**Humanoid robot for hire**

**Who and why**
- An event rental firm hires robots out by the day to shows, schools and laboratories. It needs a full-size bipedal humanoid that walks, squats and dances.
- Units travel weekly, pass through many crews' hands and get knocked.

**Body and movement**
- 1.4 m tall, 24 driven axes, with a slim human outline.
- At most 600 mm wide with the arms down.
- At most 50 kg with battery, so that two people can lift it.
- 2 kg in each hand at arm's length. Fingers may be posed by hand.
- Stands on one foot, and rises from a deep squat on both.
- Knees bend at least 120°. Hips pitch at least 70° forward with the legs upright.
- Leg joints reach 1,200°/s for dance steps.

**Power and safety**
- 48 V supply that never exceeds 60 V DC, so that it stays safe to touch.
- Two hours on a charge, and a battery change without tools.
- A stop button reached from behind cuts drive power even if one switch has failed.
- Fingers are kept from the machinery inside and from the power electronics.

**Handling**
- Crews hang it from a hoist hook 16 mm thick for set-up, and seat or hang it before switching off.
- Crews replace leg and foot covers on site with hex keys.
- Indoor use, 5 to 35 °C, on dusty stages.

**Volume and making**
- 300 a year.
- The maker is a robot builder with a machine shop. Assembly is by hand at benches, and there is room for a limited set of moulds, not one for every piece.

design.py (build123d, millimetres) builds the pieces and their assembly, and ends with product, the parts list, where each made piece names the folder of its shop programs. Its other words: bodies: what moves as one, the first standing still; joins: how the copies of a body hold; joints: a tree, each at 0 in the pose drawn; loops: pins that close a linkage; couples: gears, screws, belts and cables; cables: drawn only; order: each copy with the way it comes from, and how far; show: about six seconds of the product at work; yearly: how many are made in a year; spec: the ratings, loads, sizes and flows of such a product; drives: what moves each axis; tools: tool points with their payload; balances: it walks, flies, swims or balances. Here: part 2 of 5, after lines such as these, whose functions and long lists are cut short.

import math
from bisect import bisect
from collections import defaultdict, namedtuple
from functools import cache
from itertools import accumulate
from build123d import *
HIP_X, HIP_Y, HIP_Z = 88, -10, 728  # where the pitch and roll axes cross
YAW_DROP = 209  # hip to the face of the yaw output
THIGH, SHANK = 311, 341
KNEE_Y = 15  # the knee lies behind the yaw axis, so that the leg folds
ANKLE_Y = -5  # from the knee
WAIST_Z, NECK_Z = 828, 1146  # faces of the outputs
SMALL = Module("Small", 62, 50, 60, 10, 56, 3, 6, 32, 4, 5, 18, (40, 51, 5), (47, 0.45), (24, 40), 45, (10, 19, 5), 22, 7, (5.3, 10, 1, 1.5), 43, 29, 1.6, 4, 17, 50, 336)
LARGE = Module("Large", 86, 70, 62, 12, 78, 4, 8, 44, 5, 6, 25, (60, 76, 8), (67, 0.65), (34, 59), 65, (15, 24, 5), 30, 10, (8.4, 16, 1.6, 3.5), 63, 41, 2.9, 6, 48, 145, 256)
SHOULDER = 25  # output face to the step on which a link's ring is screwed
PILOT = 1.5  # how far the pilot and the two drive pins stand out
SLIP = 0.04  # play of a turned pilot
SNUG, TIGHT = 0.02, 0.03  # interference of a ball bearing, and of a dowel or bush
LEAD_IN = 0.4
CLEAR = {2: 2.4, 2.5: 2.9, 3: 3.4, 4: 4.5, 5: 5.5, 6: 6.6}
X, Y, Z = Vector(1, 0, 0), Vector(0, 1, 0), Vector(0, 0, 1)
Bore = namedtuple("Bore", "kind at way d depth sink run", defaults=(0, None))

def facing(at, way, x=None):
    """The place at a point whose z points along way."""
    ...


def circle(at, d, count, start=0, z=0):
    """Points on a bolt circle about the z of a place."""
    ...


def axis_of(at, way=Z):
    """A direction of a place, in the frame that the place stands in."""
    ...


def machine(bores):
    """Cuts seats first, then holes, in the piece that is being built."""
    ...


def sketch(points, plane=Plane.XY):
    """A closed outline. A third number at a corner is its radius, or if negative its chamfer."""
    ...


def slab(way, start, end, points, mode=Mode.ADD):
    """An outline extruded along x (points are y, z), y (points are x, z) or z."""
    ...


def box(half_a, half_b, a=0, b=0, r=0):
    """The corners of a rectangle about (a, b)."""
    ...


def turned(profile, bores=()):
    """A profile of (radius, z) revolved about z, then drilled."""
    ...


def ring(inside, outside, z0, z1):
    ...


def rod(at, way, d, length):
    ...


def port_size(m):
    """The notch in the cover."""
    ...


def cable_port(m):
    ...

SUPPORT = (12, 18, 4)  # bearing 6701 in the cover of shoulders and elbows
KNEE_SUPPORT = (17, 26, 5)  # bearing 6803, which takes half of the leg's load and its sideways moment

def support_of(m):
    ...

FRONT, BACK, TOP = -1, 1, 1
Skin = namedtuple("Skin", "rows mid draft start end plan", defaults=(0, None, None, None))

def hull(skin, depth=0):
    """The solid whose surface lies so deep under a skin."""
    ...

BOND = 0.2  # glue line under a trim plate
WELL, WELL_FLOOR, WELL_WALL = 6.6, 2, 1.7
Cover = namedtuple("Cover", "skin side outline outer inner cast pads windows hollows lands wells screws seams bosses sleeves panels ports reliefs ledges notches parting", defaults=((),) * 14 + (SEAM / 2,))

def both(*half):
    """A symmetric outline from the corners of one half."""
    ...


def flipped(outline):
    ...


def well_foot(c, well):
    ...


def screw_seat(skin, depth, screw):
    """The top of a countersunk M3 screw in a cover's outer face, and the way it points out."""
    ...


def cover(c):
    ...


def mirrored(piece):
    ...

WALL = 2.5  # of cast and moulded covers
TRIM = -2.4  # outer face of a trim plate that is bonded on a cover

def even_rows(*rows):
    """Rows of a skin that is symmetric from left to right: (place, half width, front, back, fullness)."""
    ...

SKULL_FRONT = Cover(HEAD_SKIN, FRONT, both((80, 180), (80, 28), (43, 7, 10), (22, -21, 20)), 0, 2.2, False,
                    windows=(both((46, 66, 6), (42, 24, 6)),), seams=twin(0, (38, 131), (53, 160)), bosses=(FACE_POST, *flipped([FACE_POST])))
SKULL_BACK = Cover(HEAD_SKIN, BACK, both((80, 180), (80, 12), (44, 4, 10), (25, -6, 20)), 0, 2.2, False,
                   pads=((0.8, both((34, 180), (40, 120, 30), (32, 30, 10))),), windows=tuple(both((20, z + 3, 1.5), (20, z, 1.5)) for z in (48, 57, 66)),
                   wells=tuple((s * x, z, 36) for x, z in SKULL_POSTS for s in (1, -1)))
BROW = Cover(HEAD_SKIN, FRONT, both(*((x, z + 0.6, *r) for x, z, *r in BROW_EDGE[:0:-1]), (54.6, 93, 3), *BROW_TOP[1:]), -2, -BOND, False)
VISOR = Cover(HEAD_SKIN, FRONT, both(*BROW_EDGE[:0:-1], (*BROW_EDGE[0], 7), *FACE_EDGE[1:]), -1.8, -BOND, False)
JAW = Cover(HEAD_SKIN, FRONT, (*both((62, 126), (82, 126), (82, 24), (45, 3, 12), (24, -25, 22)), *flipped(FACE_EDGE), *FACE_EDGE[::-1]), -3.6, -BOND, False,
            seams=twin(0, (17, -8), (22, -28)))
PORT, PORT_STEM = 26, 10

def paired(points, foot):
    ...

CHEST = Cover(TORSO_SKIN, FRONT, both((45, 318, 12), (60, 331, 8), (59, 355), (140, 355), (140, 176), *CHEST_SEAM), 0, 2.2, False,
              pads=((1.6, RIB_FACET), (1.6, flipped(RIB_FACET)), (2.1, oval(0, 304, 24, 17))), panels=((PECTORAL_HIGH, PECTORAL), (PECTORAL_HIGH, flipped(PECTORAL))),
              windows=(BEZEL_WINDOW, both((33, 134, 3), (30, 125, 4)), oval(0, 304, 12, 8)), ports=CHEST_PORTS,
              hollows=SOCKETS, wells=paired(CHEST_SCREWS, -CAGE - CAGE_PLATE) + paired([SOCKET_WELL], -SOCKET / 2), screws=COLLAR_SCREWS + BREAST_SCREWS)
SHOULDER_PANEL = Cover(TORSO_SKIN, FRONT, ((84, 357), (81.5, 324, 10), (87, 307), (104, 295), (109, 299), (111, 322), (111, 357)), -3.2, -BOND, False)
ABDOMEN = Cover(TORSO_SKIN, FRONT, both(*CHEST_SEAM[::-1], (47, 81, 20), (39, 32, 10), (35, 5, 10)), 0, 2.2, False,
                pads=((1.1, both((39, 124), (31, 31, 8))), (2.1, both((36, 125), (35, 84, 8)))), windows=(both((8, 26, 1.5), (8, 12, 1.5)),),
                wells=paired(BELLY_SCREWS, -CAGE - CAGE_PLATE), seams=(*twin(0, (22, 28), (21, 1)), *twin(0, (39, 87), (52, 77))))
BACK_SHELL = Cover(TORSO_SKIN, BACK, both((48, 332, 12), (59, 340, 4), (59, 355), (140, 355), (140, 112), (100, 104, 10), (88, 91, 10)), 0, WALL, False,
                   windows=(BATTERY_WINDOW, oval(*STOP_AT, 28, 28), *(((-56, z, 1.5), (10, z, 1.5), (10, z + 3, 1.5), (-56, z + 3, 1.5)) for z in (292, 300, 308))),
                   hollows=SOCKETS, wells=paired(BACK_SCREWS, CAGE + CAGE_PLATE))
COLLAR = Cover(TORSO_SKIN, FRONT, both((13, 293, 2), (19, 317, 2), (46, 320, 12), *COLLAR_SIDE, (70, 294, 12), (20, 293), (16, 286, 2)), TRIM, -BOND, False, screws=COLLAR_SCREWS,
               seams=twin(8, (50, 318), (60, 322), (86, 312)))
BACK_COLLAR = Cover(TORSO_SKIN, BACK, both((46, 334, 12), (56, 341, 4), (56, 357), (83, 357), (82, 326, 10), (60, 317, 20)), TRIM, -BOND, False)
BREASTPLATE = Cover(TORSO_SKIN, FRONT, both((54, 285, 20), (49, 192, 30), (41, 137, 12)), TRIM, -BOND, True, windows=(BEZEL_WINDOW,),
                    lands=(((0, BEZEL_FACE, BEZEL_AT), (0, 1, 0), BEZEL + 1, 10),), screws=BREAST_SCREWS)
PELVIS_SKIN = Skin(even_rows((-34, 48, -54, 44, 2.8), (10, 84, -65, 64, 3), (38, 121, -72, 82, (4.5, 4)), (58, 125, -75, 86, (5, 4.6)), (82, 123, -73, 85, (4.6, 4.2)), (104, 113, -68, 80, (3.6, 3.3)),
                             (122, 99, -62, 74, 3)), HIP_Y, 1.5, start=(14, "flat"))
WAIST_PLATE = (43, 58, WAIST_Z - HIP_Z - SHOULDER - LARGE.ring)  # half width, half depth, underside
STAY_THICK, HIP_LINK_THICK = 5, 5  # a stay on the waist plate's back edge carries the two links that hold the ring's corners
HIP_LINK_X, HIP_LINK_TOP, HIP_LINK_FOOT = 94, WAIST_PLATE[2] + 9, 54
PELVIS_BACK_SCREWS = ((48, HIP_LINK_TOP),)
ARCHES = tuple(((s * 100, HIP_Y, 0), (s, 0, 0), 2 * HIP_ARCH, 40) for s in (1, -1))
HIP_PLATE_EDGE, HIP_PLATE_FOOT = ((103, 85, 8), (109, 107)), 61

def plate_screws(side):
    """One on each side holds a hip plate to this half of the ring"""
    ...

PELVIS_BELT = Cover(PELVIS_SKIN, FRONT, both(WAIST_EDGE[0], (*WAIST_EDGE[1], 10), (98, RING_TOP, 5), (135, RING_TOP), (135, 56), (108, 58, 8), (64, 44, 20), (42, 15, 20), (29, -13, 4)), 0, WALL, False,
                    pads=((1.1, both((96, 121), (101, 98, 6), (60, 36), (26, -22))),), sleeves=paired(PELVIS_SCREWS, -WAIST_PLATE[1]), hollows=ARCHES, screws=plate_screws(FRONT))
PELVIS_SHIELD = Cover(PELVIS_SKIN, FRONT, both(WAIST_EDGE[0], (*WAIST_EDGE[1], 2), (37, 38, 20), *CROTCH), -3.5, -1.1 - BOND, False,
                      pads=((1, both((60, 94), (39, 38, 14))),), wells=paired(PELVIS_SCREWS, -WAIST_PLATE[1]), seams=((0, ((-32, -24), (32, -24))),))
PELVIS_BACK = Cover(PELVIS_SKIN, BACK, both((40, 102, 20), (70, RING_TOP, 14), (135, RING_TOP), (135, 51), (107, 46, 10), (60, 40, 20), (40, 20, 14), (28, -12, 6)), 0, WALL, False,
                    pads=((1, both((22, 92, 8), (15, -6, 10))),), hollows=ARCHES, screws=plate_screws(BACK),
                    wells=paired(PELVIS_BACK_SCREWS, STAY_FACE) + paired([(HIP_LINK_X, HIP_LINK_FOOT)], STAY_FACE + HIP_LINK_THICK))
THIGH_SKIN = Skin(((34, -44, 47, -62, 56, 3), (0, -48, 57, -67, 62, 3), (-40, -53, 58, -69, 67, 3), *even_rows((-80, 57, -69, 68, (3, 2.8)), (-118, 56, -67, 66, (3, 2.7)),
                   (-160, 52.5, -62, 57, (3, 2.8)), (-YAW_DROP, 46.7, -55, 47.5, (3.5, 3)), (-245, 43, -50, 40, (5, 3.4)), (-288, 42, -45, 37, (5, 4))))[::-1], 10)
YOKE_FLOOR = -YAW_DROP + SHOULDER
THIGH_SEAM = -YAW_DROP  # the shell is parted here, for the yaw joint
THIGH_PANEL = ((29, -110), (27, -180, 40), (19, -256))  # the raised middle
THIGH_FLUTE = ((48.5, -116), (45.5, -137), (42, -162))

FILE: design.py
YOKE_BARS, THIGH_BARS, SIDE_SCREW = (-94, -158), (-222, -240), 8  # heights of the side screws, and how far from the parting


def side_screws(skin, side, heights):
    return tuple(((0, skin.mid + side * SIDE_SCREW, z), (s, 0, 0)) for z in heights for s in (1, -1))


HIP_FRONT = Cover(THIGH_SKIN, FRONT, ((70, THIGH_SEAM), (70, 23), (40, 23), (38, -25, 20), (22, -45, 20), (-11, -68, 14), (-33, -109, 9), (-43, -50), (-70, -50), (-70, THIGH_SEAM)), 0, WALL, True,
                  screws=side_screws(THIGH_SKIN, FRONT, YOKE_BARS), panels=((0.9, ((29, -20), *both(*THIGH_PANEL), (-29, -70))),),
                  seams=((0, ((0, -50), (0, THIGH_SEAM - 4))),), ledges=(((44.5, -10), (47.5, -38), (49.5, -66), (49.5, -93), *THIGH_FLUTE), flipped(((49.5, -93), *THIGH_FLUTE))))
HIP_LINER = Cover(THIGH_SKIN, FRONT, ((41, 17, 4), (35, 20, 3), (35, -16, 14), (21, -36, 14), (-9, -42, 20), (-44, -52), (-37, -112), (-27, -112), (-7, -73, 14), (26, -49, 20), (42, -27, 20)),
                  WALL + BOND / 2, WALL + 1.7, False, seams=((0, ((-2, -34), (-3, -72))),))
HIP_BACK = Cover(THIGH_SKIN, BACK, ((70, THIGH_SEAM), (70, 23), (30, 23), (30, -62), (-70, -62), (-70, THIGH_SEAM)), 0, WALL, True,
                 notches=(((18, 30), (22, 12, 10), (40, -25, 20), (42, -61, 14), (90, -61), (90, 30)),), screws=side_screws(THIGH_SKIN, BACK, YOKE_BARS),
                 hollows=(((0, 33, -94), (0, 1, 0), 99.6, 11.6),))  # room for the hip's pinion
THIGH_FRONT = Cover(THIGH_SKIN, FRONT, both((70, THIGH_SEAM), (70, -279), (32, -279), (23, -247, 14)), 0, WALL, True, screws=side_screws(THIGH_SKIN, FRONT, THIGH_BARS),
                    panels=((0.9, both(*THIGH_PANEL)),), seams=((0, ((0, THIGH_SEAM + 4), (0, -252))),))
THIGH_BACK = Cover(THIGH_SKIN, BACK, both((70, THIGH_SEAM), (70, -260), (36, -260), (32, -218, 10)), 0, WALL, True, screws=side_screws(THIGH_SKIN, BACK, THIGH_BARS))

# Shank, from the knee
SHIN_SKIN = Skin(even_rows((-315, 31.5, -38, 31, 3), (-285, 30.5, -38, 32, 3), (-240, 30.5, -43, 36, 3), (-205, 32, -49, 43, (3.5, 2.8)), (-180, 36.5, -53, 49, (3.5, 2.8)), (-155, 42, -57, 52, (3.5, 2.7)),
                           (-130, 46, -60, 52, (3.5, 2.6)), (-105, 47.5, -61, 49, (3.5, 2.6)), (-80, 47, -61, 41, (3.5, 2.6)), (-55, 44, -58, 30, (3.5, 2.8)), (-24, 38, -50, 18, (3.5, 3))), -12)
SHIN_BARS, SHIN_DISC, SHIN_TOP = (-190, -255), -290, (-46, -46)  # the last: y and z of the screws beside the knee guard
DISC_HOLE = (((-50, SHIN_SKIN.mid, SHIN_DISC), (1, 0, 0), 11, 100),)
SHIN = Cover(SHIN_SKIN, FRONT, both((19, -84, 8), (32, -31), (60, -31), (60, -307), (24, -307), (14, -283, 10)), 0, WALL, True, panels=((0.9, both((20, -70), (17, -190, 40), (15, -250, 20), (16.5, -300))),),
             hollows=DISC_HOLE, screws=(*side_screws(SHIN_SKIN, FRONT, SHIN_BARS), *(((0, *SHIN_TOP), (s, 0, 0)) for s in (1, -1))), seams=((0, ((0, -80), (0, -288))),))
CALF = Cover(SHIN_SKIN, BACK, both((30, -102, 14), (37, -48), (60, -48), (60, -302), (29.7, -302), (29.7, -235), (29.7, -168, 18)), 0, WALL, True, hollows=DISC_HOLE, screws=side_screws(SHIN_SKIN, BACK, SHIN_BARS))

# Foot, from the floor under the ankle
SOLE, FOOT_PLATE, TOE_OUT = 6, 13, 5  # their upper faces; how far the shoe is turned out about the ankle
FOOT_PLAN = both((47, -161, 38), (47, -92, 150), (37, 73, 30))
FOOT_SKIN = Skin(tuple((y, -half, half, 0, top) for y, half, top in ((-168, 33, 20), (-146, 30, 35), (-88, 27, 48), (-42, 16, 74), (-30, 15, 74), (-6, 25, 53), (56, 22, 51), (80, 16, 38))), FOOT_PLATE, 7, plan=FOOT_PLAN)
FOOT_RIBS, FOOT_SCREW, INSTEP_SCREW = (-108, -62, 34), FOOT_PLATE + 8, -48
TOE_SEAM, INSTEP_EDGE = -88, ((34, -88), (32, -62), (29, -35))
BUMPER = (((36, -135), (36, -175), (-36, -175), (-36, -135)), 8)  # the frame's rim rises at the toe: outline, height


def foot_screws(ribs):
    return tuple(((0, y, FOOT_SCREW), (s, 0, 0)) for y in ribs for s in (1, -1))


TOE = Cover(FOOT_SKIN, TOP, both((60, TOE_SEAM), (60, -170)), 0, WALL, True, pads=((1, both((24.5, -91, 3), (22, -142, 12))),), screws=foot_screws(FOOT_RIBS[:1]), reliefs=((BUMPER[1] + 0.4, BUMPER[0]),))
INSTEP = Cover(FOOT_SKIN, TOP, both(*((x - 0.7, y) for x, y in INSTEP_EDGE)), -2, WALL - 2, True, screws=(((0, INSTEP_SCREW, 30), (0, 0, 1)),))
HEEL = Cover(FOOT_SKIN, TOP, (*both(*INSTEP_EDGE, (32, -22, 6), (33, 22, 6), (24, 59, 14)), *both((-60, TOE_SEAM), (-60, 85))), 0, WALL, True, screws=foot_screws(FOOT_RIBS[1:]))

# Shoulder cap, from the roll axis. Its halves meet over the crown; below it they leave the way of the link, which a shutter closes
CAP_SKIN = Skin(((-66, -70, 44.5, -46, 46, 3.2), (-25, -71, 47, -47, 47, 3.2), (52, -71, 47, -47, 47, 3.2)), 0, end=(50, "dome"))
CHEEK_IN, CHEEK = SMALL.length / 2 + 1, 5  # forks of shoulder and elbow
CAP_SCREWS = ((-19, 17), (16, -50))
LINK_THICK = 10
CAP = Cover(CAP_SKIN, FRONT, ((-27, 62), (-26, -8, 10), (4, -29, 10), (8, -60, 4), (28, -59.5, 8), (37, -57), (60, -57), (60, 62)), 0, WALL, True,
            wells=tuple((x, z, -CHEEK_IN - CHEEK) for x, z in CAP_SCREWS), reliefs=((LINK_THICK / 2 + 0.7, tuple(box(26, 70, 44))), (23.5, tuple(box(20, 11, 50, -59)))))

# Upper arm, from the shoulder
UPPER_ARM_SKIN = Skin(even_rows((-184, 29, -30, 30, 2.8), (-148, 32, -34.5, 34.5, 2.6), (-115, 35, -38, 38, 2.5), (-88, 36, -39, 39, 2.5), (-62, 35.5, -37, 37, 2.5)), 0, 1.5)
ARM_BAR = -148
ARM_SCREWS = side_screws(UPPER_ARM_SKIN, FRONT, [ARM_BAR])
UPPER_ARM_SHELL = Cover(UPPER_ARM_SKIN, FRONT, both((50, -69), (50, -173), (26, -173), (17, -155, 10)), 0, 2.2, False, pads=((0.8, both((9, -64), (9, -168))),), screws=ARM_SCREWS,
                        seams=((0, ((0, -66), (0, -160))),))
UPPER_ARM_OUTER = Cover(UPPER_ARM_SKIN, FRONT, ((50, -68), (27, -68), (17, -80, 10), (17, -130, 30), (27, -173), (50, -173)), TRIM, -BOND, True, screws=ARM_SCREWS[:1])
UPPER_ARM_INNER = Cover(UPPER_ARM_SKIN, FRONT, ((50, -69), (31, -69), (30, -125, 30), (26, -173), (50, -173)), TRIM, -BOND, True, screws=ARM_SCREWS[:1])

# Forearm, from the elbow's height on the twist axis
FOREARM_SKIN = Skin(even_rows((-158, 27.5, -28, 28, 2.6), (-128, 30.5, -31, 31, 2.6), (-100, 34.5, -36, 36, 2.6), (-68, 37, -38, 38, 3), (-30, 37, -36, 36, 3.2)), 0, 1.5)
FOREARM_BAR = -50
FOREARM_SCREWS = side_screws(FOREARM_SKIN, FRONT, [FOREARM_BAR])[:1]
FOREARM_SHELL = Cover(FOREARM_SKIN, FRONT, both((27, -56), (29, -75), (50, -75), (50, -149), (13, -149), (12, -120, 6)), 0, 2.2, False, seams=((0, ((0, -52), (0, -124))),))
FOREARM_OUTER = Cover(FOREARM_SKIN, FRONT, ((50, -34), (27, -35), (19, -44, 6), (18, -55, 6), (23, -67, 12), (22, -150), (50, -150)), TRIM, -BOND, True, screws=FOREARM_SCREWS)
FOREARM_INNER = Cover(FOREARM_SKIN, FRONT, ((50, -34), (29, -34), (27, -47, 8), (16, -58, 8), (14, -118, 8), (21, -131, 8), (21, -151), (50, -151)), TRIM, -BOND, True, screws=FOREARM_SCREWS)


def make_skull_front():
    return cover(SKULL_FRONT)


def make_skull_back():
    return cover(SKULL_BACK)


def make_brow_panel():
    return cover(BROW)


def make_visor():
    return cover(VISOR)


def make_jaw_frame():
    return cover(JAW)


def make_chest_shell():
    return cover(CHEST)


def make_left_shoulder_panel():
    return cover(SHOULDER_PANEL)


def make_right_shoulder_panel():
    return mirrored(cover(SHOULDER_PANEL))


def chest_port_profile():
    """The ringed mouth of a cooling inlet. z runs out of the chest."""
    return [(3, -3), (PORT_STEM / 2, -3), (PORT_STEM / 2, 0), (PORT / 2, 0), (PORT / 2, 3, -1.2), (10, 3), (10, 2), (6.5, 2), (6.5, 1), (3, 1)]


@cache
def make_chest_port():
    return turned(chest_port_profile())


def make_abdomen_shell():
    return cover(ABDOMEN)


def make_back_shell():
    return cover(BACK_SHELL)


def make_collar():
    return cover(COLLAR)


def make_back_collar():
    return cover(BACK_COLLAR)


def make_breastplate():
    return cover(BREASTPLATE)


def make_pelvis_belt():
    return cover(PELVIS_BELT)


def make_pelvis_shield():
    return cover(PELVIS_SHIELD)


def make_pelvis_back():
    return cover(PELVIS_BACK)


def make_thigh_front():
    return cover(THIGH_FRONT)


def make_thigh_back():
    return cover(THIGH_BACK)


def make_shin_shell():
    return cover(SHIN)


def make_calf_shell():
    return cover(CALF)


def make_toe_cap():
    return cover(TOE)


def make_instep_cover():
    return cover(INSTEP)


def make_heel_cover():
    return cover(HEEL)


def make_upper_arm_shell():
    return cover(UPPER_ARM_SHELL)


def make_forearm_shell():
    return cover(FOREARM_SHELL)


@cache
def hip_plate_casting():
    """It wraps round the ring's side, over the joint of its halves."""
    (x, _, _), (_, top) = HIP_PLATE_EDGE
    with BuildPart() as wrap:
        add(hull(PELVIS_SKIN, TRIM))
        slab(Y, -100, 100, [(x, HIP_PLATE_FOOT), *HIP_PLATE_EDGE, (135, top), (135, HIP_PLATE_FOOT)], Mode.INTERSECT)
        add([hull(PELVIS_SKIN, -BOND), rod(*ARCHES[0])], mode=Mode.SUBTRACT)
    return wrap.part


def hip_plate_seats():
    return [screw_seat(PELVIS_SKIN, TRIM, plate_screws(side)[0]) for side in (FRONT, BACK)]


def hip_plate_bores():
    return [Bore("drill", p + n * 0.1, -n, CLEAR[3], 1.5 - TRIM, 7) for p, n in hip_plate_seats()]


@cache
def make_left_hip_plate():
    return machined(hip_plate_casting(), hip_plate_bores())


def make_right_hip_plate():
    return mirrored(make_left_hip_plate())


def make_left_hip_front():
    return cover(HIP_FRONT)


@cache
def make_right_hip_front():
    return mirrored(cover(HIP_FRONT))


def make_left_hip_back():
    return cover(HIP_BACK)


@cache
def make_right_hip_back():
    return mirrored(cover(HIP_BACK))


def make_left_hip_liner():
    return cover(HIP_LINER)


@cache
def make_right_hip_liner():
    return mirrored(cover(HIP_LINER))


# The left front of an arm's covers is also the right back (A); its mirror image is the right front and the left back (B).
def make_shoulder_cap_a():
    return cover(CAP)


@cache
def make_shoulder_cap_b():
    return mirrored(cover(CAP))


def make_upper_arm_outer_a():
    return cover(UPPER_ARM_OUTER)


@cache
def make_upper_arm_outer_b():
    return mirrored(cover(UPPER_ARM_OUTER))


def make_upper_arm_inner_a():
    return cover(UPPER_ARM_INNER)


@cache
def make_upper_arm_inner_b():
    return mirrored(cover(UPPER_ARM_INNER))


def make_forearm_outer_a():
    return cover(FOREARM_OUTER)


@cache
def make_forearm_outer_b():
    return mirrored(cover(FOREARM_OUTER))


def make_forearm_inner_a():
    return cover(FOREARM_INNER)


@cache
def make_forearm_inner_b():
    return mirrored(cover(FOREARM_INNER))


# ---------------------------------------------------------------- Links: investment castings with machined seats; under the covers
CORE_STOCK, GAP_STOCK = 2, 0.5  # a bore is cast so much smaller, and each side of a milled gap so much nearer
PLUG, PLUG_LONG = 7.5, 18  # the mated plug and socket between two modules' cables
CAMERA_LEAD = 2.5  # micro-coax
LEG_PLUG = (16, 8, 26)  # the flat pair that carries a leg's current: wide, thick, long
DOWEL = (6, 16)
FORK_MILL = 20  # the end mill that skims the seat of a fork's driven cheek
KNEE_CHEEK_IN, KNEE_CHEEK = LARGE.length / 2 + 1, 6
FLANGE = 7.5  # under the button heads of a large output

# A module in a link's frame, with the angles of its ring screws, its output screws and its cable port.
Seat = namedtuple("Seat", "m at clock output_clock port", defaults=(0, 0, 0))


def machined(casting, bores):
    with BuildPart() as piece:
        add(casting)
        machine(bores)
    return piece.part


def point(at, x=0, y=0, z=0):
    return (at * Pos(x, y, z)).position


def ring_screws(seat):
    """The heads of the screws that hold a module in a link's ring."""
    return circle(seat.at, seat.m.ring_circle, seat.m.ring_screws, seat.clock, SHOULDER + seat.m.ring)


def ring_seat(seat):
    m, z = seat.m, axis_of(seat.at)
    return [Bore("face", point(seat.at, z=SHOULDER - 1), z, m.case + 1, 1), Bore("bore", point(seat.at, z=SHOULDER), z, m.barrel, m.ring + 0.5, m.barrel + 0.8),
            *(Bore("drill", p - z * m.ring, z, CLEAR[m.ring_screw], m.ring + 0.5) for p in ring_screws(seat))]


def ring_core(seat, toward=1):
    """The core of a ring's bore, and the way that it is drawn."""
    z = axis_of(seat.at) * toward
    return rod(point(seat.at, z=SHOULDER + seat.m.ring / 2) - z * 9, z, seat.m.barrel - CORE_STOCK, 45), z


def ring_body(seat):
    return rod(point(seat.at, z=SHOULDER), axis_of(seat.at), seat.m.case + 1, seat.m.ring)


def output_screws(seat, thick, four=False):
    """The heads of the screws that hold a link on an output; where a web stands over two of them, four."""
    return [p for k, p in enumerate(circle(seat.at, seat.m.circle, 6, seat.output_clock, -thick)) if k % 3 or not four]


def output_seat(seat, thick, sunk=False, four=False):
    m, z = seat.m, axis_of(seat.at)
    screws = [Bore("drill", p, z, CLEAR[m.screw], thick + 0.5, 2.24 * m.screw) if sunk else Bore("drill", p + z * thick, -z, CLEAR[m.screw], thick + 0.5) for p in output_screws(seat, thick, four)]
    return [Bore("face", point(seat.at, z=1), -z, m.bearing[0] + 5, 1), Bore("ream", seat.at.position, -z, m.pilot, thick + 0.5, m.pilot + 0.8), *screws,
            *(Bore("drill", p, -z, m.pin + 0.1, PILOT + 0.5) for p in circle(seat.at, m.circle, 2, seat.output_clock + 90))]


def disc_screws(seat, z):
    """Two screws of a joint's disc, between those of the output."""
    return circle(seat.at, seat.m.circle, 2, seat.output_clock + 150, z)


def slot_way(seat):
    """The way that the cable takes along the driven cheek; the module comes in from the other side."""
    return axis_of(seat.at * Rot(0, 0, seat.output_clock + 30), X)


def fork_pad(seat, d):
    """Stock on the inside of the driven cheek."""
    return rod(point(seat.at, z=-1), axis_of(seat.at), d, 1 + GAP_STOCK)


def fork_seat(seat, thick, pad, down, discs=True):
    """Both cheeks of a fork: one on the output, and one for the support pin, reamed in line through the first. The first has its pad skimmed by a mill that points down,
    and last a notch from its rim to the pilot, in which the module's lead slides in."""
    m, z, far, pin = seat.m, axis_of(seat.at), seat.m.length + 2 + thick, support_of(seat.m)[0]
    across, entry = z.cross(down) * (pad + 2), slot_way(seat) * -(m.case / 2 - 4)
    return [Bore("slot", point(seat.at, z=FORK_MILL / 2) - down * (pad / 2 + 0.5) - across / 2, down, FORK_MILL, pad + 1, run=across),
            Bore("ream", point(seat.at, z=-thick), z, m.pilot, thick + 0.5), Bore("back", point(seat.at, z=-thick), z, m.pilot, thick),
            Bore("slot", point(seat.at, z=-thick), z, port_size(m), thick + 0.5, run=entry), Bore("line", point(seat.at, z=far - thick), z, pin, thick + 0.5),
            Bore("drill", point(seat.at, z=far), -z, pin - 0.5, 1, pin + 0.8),
            *(Bore("drill", p, z, CLEAR[m.screw], thick + 0.5, 2.24 * m.screw) for p in output_screws(seat, thick)),
            *(Bore("drill", p, z, m.pin + 0.1, thick + 0.5) for p in circle(seat.at, m.circle, 2, seat.output_clock + 90, -thick)),
            *(Bore("tap", p, way, 3, thick + 1.2) for at, way in ((-thick, z), (far, -z)) for p in disc_screws(seat, at) if discs)]


def cable_slot(seat, thick, past=8):
    """The core of the cable's way in the driven cheek, from the pilot out past the module, and the way that it is drawn."""
    long = seat.m.case / 2 + past
    plane = Plane(point(seat.at, z=GAP_STOCK + 0.2), x_dir=slot_way(seat), z_dir=axis_of(seat.at))
    with BuildPart() as core:
        extrude(sketch(box(long / 2, seat.m.cable / 2 + 0.7, long / 2, 0, 2), plane), thick + 25, dir=-plane.z_dir)
    return core.part, -plane.z_dir


def cover_taps(*covers, top=0, deep=7.5):
    """Threads under the side screws of covers."""
    return [Bore("tap", p - n * (c.inner - top - 0.5), -n, 3, deep) for c in covers for p, n in (screw_seat(c.skin, top, s) for s in c.screws)]


def bar_to_skin(skin, depth, points):
    """A bar across a link that ends on the inside of its covers."""
    with BuildPart() as bar:
        slab(X, -70, 70, points)
        add(hull(skin, depth + 0.1), mode=Mode.INTERSECT)
    return bar.part


# Pelvis: two halves that are dowelled and tied together on milled faces, and closed to a box by the waist plate above and a strap below
PELVIS_HALF, PELVIS_WEB, PELVIS_FOOT, AXLE_NECK, AXLE_CIRCLE, AXLE_PILOT = 22, 8, -26, 35, 24, 15
AXLE_END = HIP_X - LARGE.length / 2
PRONGS = [Vector(6.5, y, WAIST_PLATE[2]) for y in (-50, 50)]
PRONG_DOWEL = Vector(16.5, 50, WAIST_PLATE[2])
PELVIS_TIES = [Vector(PELVIS_HALF, y, 47) for y in (-42, 42)]
PELVIS_DOWELS = [Vector(0, y, z) for y, z in ((-41, 16), (49, 36))]
STRAP, STRAP_SCREWS = (20, 18, 4), [Vector(10.5, HIP_Y + y, PELVIS_FOOT) for y in (-10, 10)]  # half width, half depth, thick
AXLE = facing((AXLE_END, HIP_Y, 0), X, Y)
WAIST_SEAT = Seat(LARGE, facing((0, 0, WAIST_Z - HIP_Z), -Z, X), 22.5, 0, 40)
IMU_AT = Vector(0, -WAIST_PLATE[1], WAIST_PLATE[2] + LARGE.ring / 2)
STAY_SCREWS = [(s * 27, WAIST_PLATE[2] + LARGE.ring / 2) for s in (1, -1)]
BOX_SCREWS = 16  # to each side of the middle of a small bought box


def axle_screws(at=AXLE, z=PELVIS_HALF - PELVIS_WEB - AXLE_END):
    return [p for k, p in enumerate(circle(at, AXLE_CIRCLE, 6, 0, z)) if k % 3]


def axle_dowels(at=AXLE):
    """They take the hip's torque into the pelvis."""
    return circle(at, AXLE_CIRCLE, 2, 0, PELVIS_HALF - AXLE_END)


@cache
def pelvis_half_casting():
    """Its pocket is open to the back, where the legs' plugs are reached."""
    _, deep, top = WAIST_PLATE
    with BuildPart() as half:
        slab(X, 0, PELVIS_HALF, [(HIP_Y - 22, PELVIS_FOOT + 2), (HIP_Y - 22, PELVIS_FOOT), (HIP_Y + 26, PELVIS_FOOT), (HIP_Y + 26, PELVIS_FOOT + 2), (32, 10, 20), (deep, 27, 10),
                                 *both((deep, top), (41, top), (41, 57), (36.5, 54), (36.5, 37, 1.2)), (-deep, 34, 10)])
        slab(X, 0, PELVIS_HALF - PELVIS_WEB, [(HIP_Y - 18, -17, 5), (HIP_Y + 18, -17, 5), (16, -10, 5), (deep + 1, -10), (deep + 1, 29), (14, 29, 3), (14, 38), (-26, 38), (HIP_Y - 19, 26, 5)], Mode.SUBTRACT)
    return half.part


def pelvis_half_bores(right):
    """The right half has the ties' threads, and holds the dowels."""
    face, (dowel, long) = Vector(PELVIS_HALF, HIP_Y, 0), DOWEL
    return [Bore("face", Vector(-1, 0, 20), X, 150, 1), Bore("face", face + X, -X, AXLE_NECK + 2, 1), Bore("ream", face, -X, AXLE_PILOT, PELVIS_WEB + 0.5, AXLE_PILOT + 0.8),
            *(Bore("face", Vector(PELVIS_HALF / 2, p.Y, p.Z + 1), -Z, 34, 1) for p in PRONGS), Bore("face", Vector(PELVIS_HALF / 2, HIP_Y + 2, PELVIS_FOOT - 1), Z, 60, 1),
            *(Bore("drill", p + X * PELVIS_WEB, -X, CLEAR[6], PELVIS_WEB + 0.5) for p in axle_screws()), *(Bore("tap", p, -Z, 6, 15) for p in PRONGS),
            *(Bore("ream", p, -X, dowel + SNUG, PELVIS_WEB + 0.5) for p in axle_dowels()), Bore("ream", PRONG_DOWEL, -Z, dowel - TIGHT, long / 2 + 1),
            *(Bore("ream", p, X, dowel - TIGHT if right else dowel + SNUG, long / 2 + 1, dowel + 0.6) for p in PELVIS_DOWELS), *(Bore("tap", p, Z, 5, 11) for p in STRAP_SCREWS),
            *(Bore("tap", p - X * PELVIS_HALF, X, 5, 15) if right else Bore("drill", p, -X, CLEAR[5], PELVIS_HALF + 0.5) for p in PELVIS_TIES)]


def make_left_pelvis_half():
    return machined(pelvis_half_casting(), pelvis_half_bores(False))


def make_right_pelvis_half():
    return mirrored(machined(pelvis_half_casting(), pelvis_half_bores(True)))


def either_side(points):
    return [Vector(s * p.X, p.Y, p.Z) for p in points for s in (1, -1)]


def pelvis_strap_blank():
    return plate(box(*STRAP[:2], 0, HIP_Y, 4), PELVIS_FOOT - STRAP[2], PELVIS_FOOT)


def pelvis_strap_bores():
    return [Bore("drill", p - Z * STRAP[2], Z, CLEAR[5], STRAP[2] + 0.5, 2.24 * 5) for p in either_side(STRAP_SCREWS)]


def make_pelvis_strap():
    return machined(pelvis_strap_blank(), pelvis_strap_bores())


def hip_axle_profile():
    """z runs from the pitch output's face away from the pelvis."""
    end = PELVIS_HALF - AXLE_END
    return [(5, end - 4, -1), ((AXLE_PILOT - SLIP) / 2, end - 4, -LEAD_IN), ((AXLE_PILOT - SLIP) / 2, end), (AXLE_NECK / 2 - 0.5, end, -0.5), (AXLE_NECK / 2 - 0.5, -FLANGE),
            (29, -FLANGE, -1.5), (29, 0, -0.5), (LARGE.pilot / 2, 0, -LEAD_IN), (LARGE.pilot / 2, -4), (5, -4, -1)]


def hip_axle_bores():
    seat = Seat(LARGE, Pos())
    return [*output_seat(seat, FLANGE)[2:], *(Bore("tap", p, Z, 6, 13) for p in axle_screws(Pos(), PELVIS_HALF - AXLE_END)),
            *(Bore("ream", p, Z, DOWEL[0] - TIGHT, DOWEL[1] / 2 + 1) for p in axle_dowels(Pos()))]


@cache
def make_hip_axle():
    return turned(hip_axle_profile(), hip_axle_bores())


@cache
def make_dowel():
    d, long = DOWEL
    return turned([(0, 0), (d / 2, 0, -0.5), (d / 2, long, -0.5), (0, long)])


@cache
def make_plug(cable):
    return turned([(cable / 2, -PLUG_LONG / 2), (PLUG / 2, -PLUG_LONG / 2, -1), (PLUG / 2, PLUG_LONG / 2, -1), (cable / 2, PLUG_LONG / 2)])


@cache
def make_leg_plug():
    wide, thick, long = LEG_PLUG
    with BuildPart() as plug:
        slab(Z, -long / 2, long / 2, box(wide / 2, thick / 2, r=2.5))
        chamfer(plug.edges().group_by(Axis.Z)[0] + plug.edges().group_by(Axis.Z)[-1], 0.6)
        add(rod(Z * -long / 2, Z, LARGE.cable, long), mode=Mode.SUBTRACT)
    return plug.part


def plate(points, z0, z1, holes=(), windows=()):
    """A flat blank. holes: (x, y, diameter)."""
    with BuildPart() as blank:
        slab(Z, z0, z1, points)
        for window in windows:
            slab(Z, z0, z1, window, Mode.SUBTRACT)
        for x, y, d in holes:
            add(rod((x, y, z0), Z, d, z1 - z0), mode=Mode.SUBTRACT)
    return blank.part


def waist_plate_blank():
    wide, deep, z = WAIST_PLATE
    return plate(box(wide, deep, r=8), z, z + LARGE.ring, [(0, 0, LARGE.barrel - CORE_STOCK)])


def waist_plate_bores():
    thick = LARGE.ring
    return [*ring_seat(WAIST_SEAT)[1:], *(Bore("drill", p + Z * thick, -Z, CLEAR[6], thick + 0.5) for p in either_side(PRONGS)),
            *(Bore("ream", p, Z, DOWEL[0] + SNUG, thick + 0.5, DOWEL[0] + 0.6) for p in either_side([PRONG_DOWEL])),
            *(Bore("tap", IMU_AT + X * x, Y, 3, 7) for x in (-BOX_SCREWS, BOX_SCREWS)),
            *(Bore("tap", well_foot(PELVIS_SHIELD, w), Y, 3, 7) for w in PELVIS_SHIELD.wells), *(Bore("tap", Vector(x, WAIST_PLATE[1], z), -Y, 4, 8.5) for x, z in STAY_SCREWS)]


def make_waist_plate():
    return machined(waist_plate_blank(), waist_plate_bores())


# The stay and the links lie flat as drawn: x across, y up, z = 0 on the side toward the back.
def hip_stay_blank():
    z, end = WAIST_PLATE[2], HIP_LINK_X + 8
    return plate(both((end, HIP_LINK_TOP + 7, 6), (end, HIP_LINK_TOP - 7, 6), (50, z - 2, 20)), 0, STAY_THICK)


def hip_stay_bores():
    return [*(Bore("drill", Vector(x, z, 0), Z, CLEAR[4], STAY_THICK + 0.5) for x, z in STAY_SCREWS),
            *(Bore("tap", Vector(x, z, 0), Z, d, STAY_THICK + 2) for d, at in ((3, PELVIS_BACK_SCREWS), (5, [(HIP_LINK_X, HIP_LINK_TOP)])) for x, z, _ in paired(at, 0))]


def make_hip_stay():
    return machined(hip_stay_blank(), hip_stay_bores())


def hip_link_blank():
    top, foot = HIP_LINK_TOP, HIP_LINK_FOOT
    return plate(both((7, top + 7, 5), (7, foot + 9), (10.5, foot + 6), (10.5, foot - 2), (8, foot - 3), (8, foot - 6), (10, foot - 7), (10, foot - 11), (6, foot - 15)), 0, HIP_LINK_THICK)


def hip_link_bores():
    return [Bore("drill", Vector(0, HIP_LINK_TOP, 0), Z, CLEAR[5], HIP_LINK_THICK + 0.5, 2.24 * 5), Bore("tap", Vector(0, HIP_LINK_FOOT, 0), Z, 3, HIP_LINK_THICK + 1)]


@cache
def make_hip_link():
    return machined(hip_link_blank(), hip_link_bores())


# Hip block: in the pitch module's frame, x backward. The pitch module is the hip's ball. The yoke swings on a spigot in front of it and on the journal of a gear behind it;
# the roll module lies in the thigh, and its pinion walks round that gear.
HIP_HALF, HIP_MIDDLE = 44, LARGE.length / 2  # the block's faces, from the pitch axis
PITCH_SEAT = Seat(LARGE, Pos(), 22.5)
PITCH_PORT = 40  # below the front
HIP_JOURNAL, HIP_SPIGOT, HIP_BUSH, HIP_CHEEK = 20, 15, (23, 9.5, 30, 1.5), 8  # bush: outside, long, flange, its thickness
SLEEVE_LONG, END_PLAY = 10, 0.1  # the hardened sleeve on the spigot; the play at each flange of a bush
GEAR_MODULE, GEAR_TEETH, PINION_TEETH, GEAR_WIDE, PINION_WEB, BACKLASH, PRESSURE = 2, 47, 47, 10, 5, 0.08, math.radians(20)
GEAR_SCREWS, GEAR_DOWELS = 33, 23  # above and below its axis
GEAR_CHORD, GEAR_TOP = 24, 42  # it is cut off toward the pelvis and at the top, where the pinion never comes
BALL_SCREWS = 40
ON_BLOCK = facing((HIP_HALF, 0, HIP_MIDDLE), X, Z)  # the gear's frame, x outward


@cache
def hip_block_casting():
    nose = Vector(-HIP_HALF, 0, HIP_MIDDLE)
    with BuildPart() as block:
        add(ring_body(PITCH_SEAT))
        slab(Z, SHOULDER, SHOULDER + LARGE.ring, [(nose.X - GAP_STOCK, -13), (-36, -13), (14, -40), (HIP_HALF, -40, 3), (HIP_HALF, 40, 3), (14, 40), (-36, 13), (nose.X - GAP_STOCK, 13)])
        add(rod(nose - X * 0.2, -X, HIP_SPIGOT + CORE_STOCK, SLEEVE_LONG - 0.4))
        add(ring_core(PITCH_SEAT)[0], mode=Mode.SUBTRACT)
    return block.part

def hip_block_bores():
    end = Vector(0.2 - HIP_HALF - SLEEVE_LONG, 0, HIP_MIDDLE)
    return [*ring_seat(PITCH_SEAT), Bore("journal", end, X, HIP_SPIGOT - SNUG, SLEEVE_LONG - 0.2), Bore("tap", end, X, 5, 10.5), Bore("face", point(ON_BLOCK, z=1), -X, 84, 1),
            *(Bore("tap", point(ON_BLOCK, 0, s * GEAR_SCREWS), -X, 6, 11.5) for s in (1, -1)),
            *(Bore("ream", point(ON_BLOCK, 0, s * GEAR_DOWELS), -X, DOWEL[0] - TIGHT, DOWEL[1] / 2 + 1) for s in (1, -1)),
            *(Bore("tap", Vector(0, s * BALL_SCREWS, SHOULDER + LARGE.ring), -Z, 3, 7) for s in (1, -1))]


@cache
def make_hip_block():
    return machined(hip_block_casting(), hip_block_bores())


@cache
def toothed(count):
    """The outline of an involute gear, with a tooth on x."""
    pitch = GEAR_MODULE * count / 2

    def flank(k, side, height):
        r = pitch + height * GEAR_MODULE
        roll = math.acos(pitch * math.cos(PRESSURE) / r)
        half = (math.pi * GEAR_MODULE / 2 - BACKLASH) / (2 * pitch) + math.tan(PRESSURE) - PRESSURE - math.tan(roll) + roll
        return (X * r).rotate(Axis.Z, 360 * k / count + side * math.degrees(half))

    with BuildSketch() as outline:
        with BuildLine():
            for k in range(count):
                ThreePointArc(*(flank(k, -1, h) for h in (-0.9, 0, 1)))
                Line(flank(k, -1, 1), flank(k, 1, 1))
                ThreePointArc(*(flank(k, 1, h) for h in (1, 0, -0.9)))
                ThreePointArc(flank(k, 1, -0.9), (X * (pitch - 1.25 * GEAR_MODULE)).rotate(Axis.Z, 360 * (k + 0.5) / count), flank(k + 1, -1, -0.9))
        make_face()
    return outline.sketch


def tip_radius(count):
    return GEAR_MODULE * (count / 2 + 1)


def gear(count, profile, z, bores):
    """A turned blank with its teeth from z on."""
    with BuildPart() as wheel:
        extrude(Pos(0, 0, z) * toothed(count), GEAR_WIDE, dir=Z)
        add(rod(Z * z, Z, 2 * HIP_JOURNAL, 3 * GEAR_WIDE))
        add(turned(profile), mode=Mode.INTERSECT)
        machine(bores)
    return wheel.part


def hip_gear_profile(stock=0):
    """stock: left on the journal for grinding."""
    r, tip, end = (HIP_JOURNAL - SNUG) / 2 + stock, tip_radius(GEAR_TEETH), GEAR_WIDE + END_PLAY + HIP_BUSH[1]
    return [(6, 0), (tip, 0), (tip, GEAR_WIDE), (r, GEAR_WIDE), (r, end, -0.6), (6, end)]


def hip_gear_bores(s):
    """On the left (s 1) its y points down."""
    top, mill = Z * GEAR_WIDE, 16
    return [*(Bore("slot", top + (-GEAR_CHORD - x * mill, -52, 0), -Z, mill, GEAR_WIDE + 0.5, run=Y * 104) for x in (1.4, 0.5)),
            Bore("slot", top + (-GEAR_CHORD - 4, -s * (GEAR_TOP + mill / 2), 0), -Z, mill, GEAR_WIDE + 0.5, run=X * 64),
            *(Bore("drill", top + Y * i * GEAR_SCREWS, -Z, CLEAR[6], GEAR_WIDE + 0.5, 2.24 * 6) for i in (1, -1)),
            *(Bore("ream", Y * i * GEAR_DOWELS, Z, DOWEL[0] + SNUG, GEAR_WIDE + 0.5, DOWEL[0] + 0.6) for i in (1, -1)),
            *(Bore("drill", p, Z, 18, GEAR_WIDE + 0.5) for p in (X * 29, Vector(19, 22, 0), Vector(19, -22, 0)))]


def make_left_hip_gear():
    return gear(GEAR_TEETH, hip_gear_profile(), 0, hip_gear_bores(1))


def make_right_hip_gear():
    return gear(GEAR_TEETH, hip_gear_profile(), 0, hip_gear_bores(-1))


def hip_pinion_profile(stock=0):
    """In its module's frame. stock: left in the bore for grinding."""
    tip, bore = tip_radius(PINION_TEETH), LARGE.pilot / 2 - stock
    return [(bore, 0, -0.5), (tip, 0), (tip, -GEAR_WIDE), (tip - 10, -GEAR_WIDE), (tip - 10, -PINION_WEB), (bore, -PINION_WEB)]


def hip_pinion_bores():
    return output_seat(Seat(LARGE, Pos()), PINION_WEB)[2:]


@cache
def make_hip_pinion():
    return gear(PINION_TEETH, hip_pinion_profile(), -GEAR_WIDE, hip_pinion_bores())


@cache
def make_hip_sleeve():
    return ring(HIP_SPIGOT, HIP_JOURNAL - SNUG, 0, SLEEVE_LONG)


HIP_BALL = ((45.5, -19), (47, -8), (47, 8), (44.5, 20), (38.5, 31), (29, 40), (15, 45.5), (0, 47))  # radius, and how far out from the hip's middle


@cache
def make_left_hip_ball():
    """The round cap over the pitch module, from the hip's middle. It is slotted for the block's nose and back, and notched for the cable."""
    face, lid, port = SHOULDER + LARGE.ring - HIP_MIDDLE, LARGE.length - HIP_MIDDLE + 0.5, cable_port(LARGE).Z - HIP_MIDDLE
    (_, start), barrel = HIP_BALL[0], LARGE.barrel / 2 + 0.3
    with BuildPart() as ball:
        with BuildSketch():
            with BuildLine():
                Spline([(x, r) for r, x in HIP_BALL], tangents=((1, 0.15), (0, -1)))
                Polyline(HIP_BALL[-1][::-1], (44, 0), (42.5, 14), (37, 27), (lid, 31), (lid, barrel), (face + 5, barrel), (face + 5, 43), (face, 43), (face, 43.9), (start, 43.9), HIP_BALL[0][::-1])
            make_face()
        revolve(axis=Axis.X)
        for s in (1, -1):
            slab(X, face, face + 6, box(5, 4, 0, s * (barrel + 4.3)))
            add([rod((face + WELL_FLOOR, 0, s * BALL_SCREWS), X, WELL, 30), rod((face, 0, s * BALL_SCREWS), X, CLEAR[3], WELL_FLOOR)], mode=Mode.SUBTRACT)
        slab(X, -30, face + 0.2, box(25, 60, 33), Mode.SUBTRACT)
        slab(X, -30, HIP_BUSH[2] / 2 + 2, box(10, 17, -48), Mode.SUBTRACT)
        slab(Y, HIP_HALF - 0.8, 60, box(60, 60), Mode.SUBTRACT)
        slab(X, -30, face + 5, box(10, 14, 46), Mode.SUBTRACT)
        extrude(Rot(PITCH_PORT, 0, 0) * sketch(box((port + 6 - face) / 2, 6, (port + 6 + face) / 2), Plane.XZ.offset(barrel - 2)), 9.5, mode=Mode.SUBTRACT)
        add(Rot(PITCH_PORT, 0, 0) * rod((port, -barrel, 0), -Y, 11, 20), mode=Mode.SUBTRACT)
    return ball.part


def make_right_hip_ball():
    return mirrored(make_left_hip_ball())


HIP_DISC_FLOOR, SHIN_DISC_FLOOR, PIVOT_DISC_FLOOR = 5, 1.3, 6  # under the heads of their screws


def hip_disc_profile():
    return [(CLEAR[5] / 2, 0), (28, 0), (28, 4.5, -1.5), (23.5, 4.5), (23.5, 6.5, -0.8), (20, 6.5), (20, 8, -0.8), (5.5, 8), (5.5, HIP_DISC_FLOOR), (CLEAR[5] / 2, HIP_DISC_FLOOR)]


@cache
def make_hip_disc():
    return turned(hip_disc_profile())


# Hip yoke and thigh fork: from the hip, on the yaw axis
ROLL_REACH = GEAR_MODULE * (GEAR_TEETH + PINION_TEETH) // 2
ROLL_SEAT = Seat(LARGE, facing((0, HIP_Y + HIP_HALF, -ROLL_REACH), -Y, X), 22.5, 0, -45)
YAW_SEAT = Seat(LARGE, facing((0, 0, -YAW_DROP), Z, X), 22.5, 0, 235)  # large, since its bearing carries the whole leg's bending moment
KNEE = Pos(0, KNEE_Y, -THIGH)
KNEE_SEAT = Seat(LARGE, facing((-KNEE_CHEEK_IN, 0, 0), X, Z), 22.5, -30, 140)
KNEE_ON_FORK = KNEE_SEAT._replace(at=KNEE * KNEE_SEAT.at)
THIGH_TOP, KNEE_ROUND, KNEE_ROOM = 8, 57, 44.8
HIP_GAP = HIP_HALF + END_PLAY + HIP_BUSH[3]
YOKE_FRONT, YOKE_BACK = HIP_Y - HIP_GAP, HIP_Y + HIP_GAP + GEAR_WIDE  # inner faces of the two cheeks
YOKE_RING = HIP_Y + HIP_HALF - SHOULDER  # the roll module's seat
YOKE_IN, YOKE_WALL = LARGE.case / 2 + 1, 4  # the two walls that tie the yaw ring to it
YOKE_OUT = YOKE_IN + YOKE_WALL
YOKE_POSTS, POST_SPIGOT = ((39, -49), (-39, -49)), (12, 3.2)  # they carry the rear cheek, and with it the force of the gear's teeth
POST = ((30, -53.5, 3), (30, -45, 5), (38, -40, 7), (YOKE_OUT, -43, 7), (YOKE_OUT, -61), (38, -59.5, 3))  # their section fills the corner between gear and pinion; the wall below is their gusset
YOKE_BAR = ((19.5, -53), (30, -51), (30, -66), (25, -66), (19.5, -62))  # the section of the two that carry the front one
BAR_GUSSET = ((29, -42), (YOKE_IN, YOKE_RING - LARGE.ring), (29, YOKE_RING - LARGE.ring))  # from above: it spreads each bar's root to its post
YOKE_CHEEK, YOKE_LEAN = both((21, 21, 20), *YOKE_BAR[1:], (16, -30, 12)), ((0, 30), (0, -23), (7.5, -46), (9, -70))  # its outline, and how far its legs lean back under the thigh's shell


def yoke_lean(behind):
    """The front cheek's face from the side, moved back by so much."""
    return [(YOKE_FRONT - HIP_CHEEK + y + behind, z) for y, z in YOKE_LEAN]


def hip_yoke_cores():
    return [ring_core(YAW_SEAT, -1)]


@cache
def hip_yoke_casting():
    out, front, (x, z) = YOKE_OUT, YOKE_FRONT - HIP_CHEEK, YOKE_POSTS[0]
    with BuildPart() as yoke:
        slab(Y, front, YOKE_RING - 1, YOKE_CHEEK)
        slab(X, -40, 40, [*yoke_lean(0), (YOKE_RING, -70), (YOKE_RING, -51), (YOKE_FRONT + 16, -51, 8), *yoke_lean(HIP_CHEEK)[1::-1]], Mode.INTERSECT)
        add([ring_body(ROLL_SEAT), ring_body(YAW_SEAT)])
        slab(Y, YOKE_RING - LARGE.ring, YOKE_RING, both((18, -54), (x - 6, z - 3), (x + 7, z), (out, -70), (out, -ROLL_REACH - 28), (30, -ROLL_REACH - 30)))
        for s in (1, -1):
            slab(X, s * (out - YOKE_WALL / 2) - YOKE_WALL / 2, s * (out - YOKE_WALL / 2) + YOKE_WALL / 2, [(YOKE_RING - LARGE.ring, -70), (YOKE_RING - LARGE.ring, -59), (YOKE_BACK - 1, -59), (24, -79, 10), (24, -150), (-12, -150), (-12, -110)])
            slab(Y, -12, 24, [(s * a, b) for a, b in ((YOKE_IN, -150), (out, -150), (out - 0.5, -163), (out - 3, YOKE_FLOOR), (34, YOKE_FLOOR), (34, YOKE_FLOOR + LARGE.ring), (41, YOKE_FLOOR + LARGE.ring), (YOKE_IN - 1, -160))])
            slab(Y, YOKE_RING - LARGE.ring, YOKE_BACK + GAP_STOCK, [(s * a, *rest) for a, *rest in POST])
            add(rod((s * x, YOKE_BACK, z), Y, POST_SPIGOT[0] + CORE_STOCK, POST_SPIGOT[1]))
            slab(Z, YOKE_BAR[2][1], YOKE_BAR[1][1], [(s * a, b) for a, b in BAR_GUSSET])
        add(rod(Y * YOKE_FRONT, Y, HIP_BUSH[2] + 2, GAP_STOCK))
        for level in YOKE_BARS:
            add(bar_to_skin(THIGH_SKIN, WALL + 0.1, box(13, 4.5, THIGH_SKIN.mid, level)) - Solid.make_box(2 * out - 2, 80, 20, Plane((1 - out, -30, level - 10))))
        add([rod(point(ROLL_SEAT.at, z=SHOULDER - 1), -Y, LARGE.barrel - CORE_STOCK, LARGE.ring + 2), rod(Y * front, Y, HIP_BUSH[0] - CORE_STOCK, HIP_CHEEK + 1), hip_yoke_cores()[0][0]], mode=Mode.SUBTRACT)
    return yoke.part


def hip_yoke_bores():
    (spigot, long), pad = POST_SPIGOT, HIP_BUSH[2] + 4
    tips = [Vector(x, YOKE_BACK + long, z) for x, z in YOKE_POSTS]
    return [*ring_seat(ROLL_SEAT), *ring_seat(YAW_SEAT), *(Bore("journal", p, -Y, spigot - SLIP, long) for p in tips), *(Bore("tap", p, -Y, 6, 16.5) for p in tips),
            Bore("ream", Y * (YOKE_FRONT - HIP_CHEEK), Y, HIP_BUSH[0], HIP_CHEEK + 1), Bore("back", Y * (YOKE_FRONT - HIP_CHEEK), Y, HIP_BUSH[0], HIP_CHEEK),
            Bore("slot", Vector(-pad / 2, YOKE_FRONT + FORK_MILL / 2, pad / 2), -Z, FORK_MILL, pad, run=X * pad), *cover_taps(HIP_FRONT, HIP_BACK, deep=13)]


@cache
def make_hip_yoke():
    return machined(hip_yoke_casting(), hip_yoke_bores())


def hip_cheek_blank():
    """It also keeps fingers out of the mesh. It lies flat as drawn: x across, y up, z = 0 on its outer face."""
    x, z = YOKE_POSTS[0]
    return plate(both((11, 19, 17), (x + 11.5, z + 2, 9), (x + 6, z - 10.5, 7)), 0, HIP_CHEEK, [(0, 0, HIP_BUSH[0] - CORE_STOCK)])


def hip_cheek_bores():
    spigot, long = POST_SPIGOT
    return [Bore("bore", Z * HIP_CHEEK, -Z, HIP_BUSH[0], HIP_CHEEK + 0.5, HIP_BUSH[0] + 0.8), *(Bore("bore", Vector(x, z, HIP_CHEEK), -Z, spigot, long + 0.3, spigot + 0.8) for x, z in YOKE_POSTS),
            *(Bore("drill", Vector(x, z, 0), Z, CLEAR[6], HIP_CHEEK, 2.24 * 6) for x, z in YOKE_POSTS)]


@cache
def make_hip_cheek():
    return machined(hip_cheek_blank(), hip_cheek_bores())


THIGH_WEB, KNEE_BLOCK = (24.5, 28.5), 6.5  # the web closes the fork behind the cable; the front of the box that stiffens it


def thigh_fork_cores():
    return [cable_slot(KNEE_ON_FORK, KNEE_CHEEK, 16)]


@cache
def thigh_fork_casting():
    top, out, (_, back) = -YAW_DROP, KNEE_CHEEK_IN + KNEE_CHEEK, THIGH_WEB
    with BuildPart() as fork:
        slab(Z, top - THIGH_TOP, top, both((out, -18), (out, back, 3)) + ((-26, -32), (26, -32)))
        for s in (1, -1):
            slab(X, s * (out - KNEE_CHEEK / 2) - KNEE_CHEEK / 2, s * (out - KNEE_CHEEK / 2) + KNEE_CHEEK / 2,
                 [(-18, top - 4), (back - 3, top - 4), (back - 1, -THIGH + 50, 30), (KNEE_Y + 22, -THIGH + 14), (KNEE_Y, -THIGH), (KNEE_Y - KNEE_ROUND / 2 + 0.2, -THIGH - 2)])
            add(rod((s * KNEE_CHEEK_IN, KNEE_Y, -THIGH), X * s, KNEE_ROUND, KNEE_CHEEK))
        low = [(12, KNEE_ROOM - THIGH), (12, LARGE.barrel / 2 + 1 - THIGH), (out - 3, LARGE.barrel / 2 + 1 - THIGH)]
        slab(Y, *THIGH_WEB, [*both((out - 3, top - 4)), (3 - out, KNEE_ROOM - THIGH), *low])
        slab(Y, KNEE_BLOCK, back, box(12, 8, 0, KNEE_ROOM + 8 - THIGH, 2))
        slab(Y, KNEE_BLOCK, THIGH_WEB[0], box(9, 5, 0, KNEE_ROOM + 8 - THIGH, 2), Mode.SUBTRACT)
        for z in THIGH_BARS:
            add(bar_to_skin(THIGH_SKIN, WALL, box(13, 4.5, THIGH_SKIN.mid, z)) - Solid.make_box(2 * out - 2, 80, 20, Plane((1 - out, -30, z - 10))))
        add(fork_pad(KNEE_ON_FORK, KNEE_ROUND - 1))
        add(thigh_fork_cores()[0][0], mode=Mode.SUBTRACT)
    return fork.part


def thigh_fork_bores():
    return [*output_seat(YAW_SEAT, THIGH_TOP), *fork_seat(KNEE_ON_FORK, KNEE_CHEEK, KNEE_ROUND, -Y), *cover_taps(THIGH_FRONT, THIGH_BACK, deep=13)]


@cache
def make_thigh_fork():
    return machined(thigh_fork_casting(), thigh_fork_bores())


PIN_HEAD = (2.5, 1.4)  # how far it stands out all round; high


def support_pin_profile(cheek, bearing=SUPPORT):
    """z runs from the cheek's outer face into the module's bearing."""
    (bore, _, wide), (collar, high) = bearing, PIN_HEAD
    r, head, end = (bore - SNUG) / 2, bore / 2 + collar, cheek + 1.5 + wide
    return [(0, -high), (head, -high, -0.3), (head, 0), (r, 0), (r, end, -0.5), (0, end)]


def support_pin_bores():
    """A thread to pull it by."""
    return [Bore("tap", Z * -PIN_HEAD[1], Z, 4, 6)]


@cache
def make_knee_pin():
    return turned(support_pin_profile(KNEE_CHEEK, KNEE_SUPPORT), support_pin_bores())


@cache
def make_arm_pin():
    return turned(support_pin_profile(CHEEK), support_pin_bores())


KNEE_DISC, ELBOW_DISC, ELBOW_ROUND = 5.5, 3.5, 52


def knee_disc_profile():
    return [(0, 3), (17, 3), (17, 0), (KNEE_ROUND / 2, 0), (KNEE_ROUND / 2, KNEE_DISC, -2.5), (17.5, KNEE_DISC), (17.5, KNEE_DISC - 1), (0, KNEE_DISC - 1)]


def elbow_disc_profile():
    return [(0, 1.7), (12, 1.7), (12, 0), (ELBOW_ROUND / 2, 0), (ELBOW_ROUND / 2, 1), (20, ELBOW_DISC), (10.5, ELBOW_DISC), (10.5, ELBOW_DISC - 0.6), (0, ELBOW_DISC - 0.6)]


def disc_bores(m, thick):
    return [Bore("drill", p, -Z, CLEAR[3], thick + 0.5, 2.24 * 3) for p in circle(Pos(), m.circle, 2, 0, thick)]


@cache
def make_knee_disc():
    return turned(knee_disc_profile(), disc_bores(LARGE, KNEE_DISC))


@cache
def make_elbow_disc():
    return turned(elbow_disc_profile(), disc_bores(SMALL, ELBOW_DISC))


# Shank: from the knee. Two modules turn cranks whose rods lift the heel.
SPINE, CRANK, HEEL_LEVER, CRANK_DIP, CRANK_HUB, CRANK_TIP = 7.5, 45, 45, 8, 5, 6
JOURNAL, BALL_RING, BALL_WIDE, RING_WIDE, BALL = 8, 19, 11, 7, 16  # spherical plain bearings to ISO 12240-1, series G, which tilt by 21 degrees
ANKLE_DRIVES = ((1, -12, -78), (-1, -15, -142))  # side of the output, y, z
ANKLE_SEATS = [Seat(SMALL, facing((s * (SPINE - 5 + SHOULDER), y, z), X * -s, Y), 30, 0, port) for (s, y, z), port in zip(ANKLE_DRIVES, (205, 120))]
ROD_X, HEEL_X = SPINE - 5 + SHOULDER - CRANK_TIP - BALL_WIDE / 2, 26  # the rods spread toward the heel, for the roll's sake
ANKLE = Pos(0, ANKLE_Y, -SHANK)
ANKLE_BOSS, PIVOT, BUSH, PIVOT_LONG, ROLL_DROP = 11.5, 12, (14, 10, 20, 1), 48, 28  # bush: outside, long, flange, its thickness
GUARD_BACK, GUARD_BAR = -50, 12  # the bar behind the knee guard, which also carries the shin's top
GUARD_SCREWS = [Vector(x, GUARD_BACK + GUARD_BAR, SHIN_TOP[1]) for x in (-12, 12)]
ANKLE_BLOCK = (22, -24, -278, 18.5 - SHANK)  # half width, front, top, foot
SHIN_DISC_AT, SHANK_HOLE = 31.7, Vector(0, -37, -110)


@cache
def shank_frame_casting():
    knee = KNEE_SEAT.at
    with BuildPart() as frame:
        slab(X, -SPINE, SPINE, [(-43, 0), (-46, -30), (-50, -156, 20), (-34, -190, 30), (ANKLE_Y - 15, -SHANK), (ANKLE_Y + 13, -SHANK), (6, -174, 10), (8, -110), (17, -72), (16, -40)])
        add([rod((-SPINE, y, z), X, SMALL.case + 2, 2 * SPINE) for _, y, z in ANKLE_DRIVES])
        add(rod((-SPINE, 0, 0), X, LARGE.case + 2, 2 * SPINE))
        add(rod((-ANKLE_BOSS, ANKLE_Y, -SHANK), X, 32, 2 * ANKLE_BOSS))
        slab(Y, GUARD_BACK, GUARD_BACK + 5, box(17, 22, 0, -52, 3))
        add(bar_to_skin(SHIN_SKIN, WALL, box(GUARD_BAR / 2, 5, GUARD_BACK + GUARD_BAR / 2, SHIN_TOP[1])))
        for z in SHIN_BARS:
            add(bar_to_skin(SHIN_SKIN, WALL, box(13, 4.5, SHIN_SKIN.mid, z)))
        add(rod((-SHIN_DISC_AT, SHIN_SKIN.mid, SHIN_DISC), X, 10, 2 * SHIN_DISC_AT))
        half, front, top, foot = ANKLE_BLOCK
        slab(X, -half, half, [(front, top), (front, foot + 14), (front + 7, foot), (6, foot), (6, foot + 4), (front + 9.5, foot + 4), (front + 4, foot + 15), (front + 4, top)])
        slab(X, -10, 10, [(front + 1, -291), (front - 3, -294), (front - 3, -305), (front - 1, -306), (front - 1, -308), (front - 2.5, -309), (front + 3, foot - 1), (front + 8, foot - 1), (front + 8, -291)])
        for s in (1, -1):
            slab(X, s * 8 - 5.5, s * 8 + 5.5, [(-26, -200, 3), (0, -200, 3), (0, -245, 3), (-23, -245, 3)], Mode.SUBTRACT)
        add([rod(point(knee, z=SHOULDER), -X, LARGE.case + 3, 5), rod(point(knee, z=SHOULDER + LARGE.ring), X, LARGE.case + 3, 5)], mode=Mode.SUBTRACT)
        add([rod(point(seat.at, z=SHOULDER), -axis_of(seat.at), SMALL.case + 3, 6) for seat in ANKLE_SEATS], mode=Mode.SUBTRACT)
        add([ring_core(seat)[0] for seat in (KNEE_SEAT, *ANKLE_SEATS)], mode=Mode.SUBTRACT)
    return frame.part


def shank_frame_bores():
    return [*(b for seat in (KNEE_SEAT, *ANKLE_SEATS) for b in ring_seat(seat)), *(Bore("face", point(ANKLE, s * (ANKLE_BOSS + 1)), X * -s, 33, 1) for s in (1, -1)),
            Bore("ream", point(ANKLE, ANKLE_BOSS), -X, BUSH[0], 2 * ANKLE_BOSS + 0.5, BUSH[0] + 0.8), Bore("drill", SHANK_HOLE + X * SPINE, -X, PLUG + 1, 2 * SPINE + 0.5, PLUG + 3),
            *(Bore("tap", Vector(s * SHIN_DISC_AT, SHIN_SKIN.mid, SHIN_DISC), X * -s, 4, 8) for s in (1, -1)),
            *(Bore("drill", p - Y * GUARD_BAR, Y, CLEAR[3], GUARD_BAR + 0.5) for p in GUARD_SCREWS), *cover_taps(SHIN, CALF)]


@cache
def make_shank_frame():
    return machined(shank_frame_casting(), shank_frame_bores())
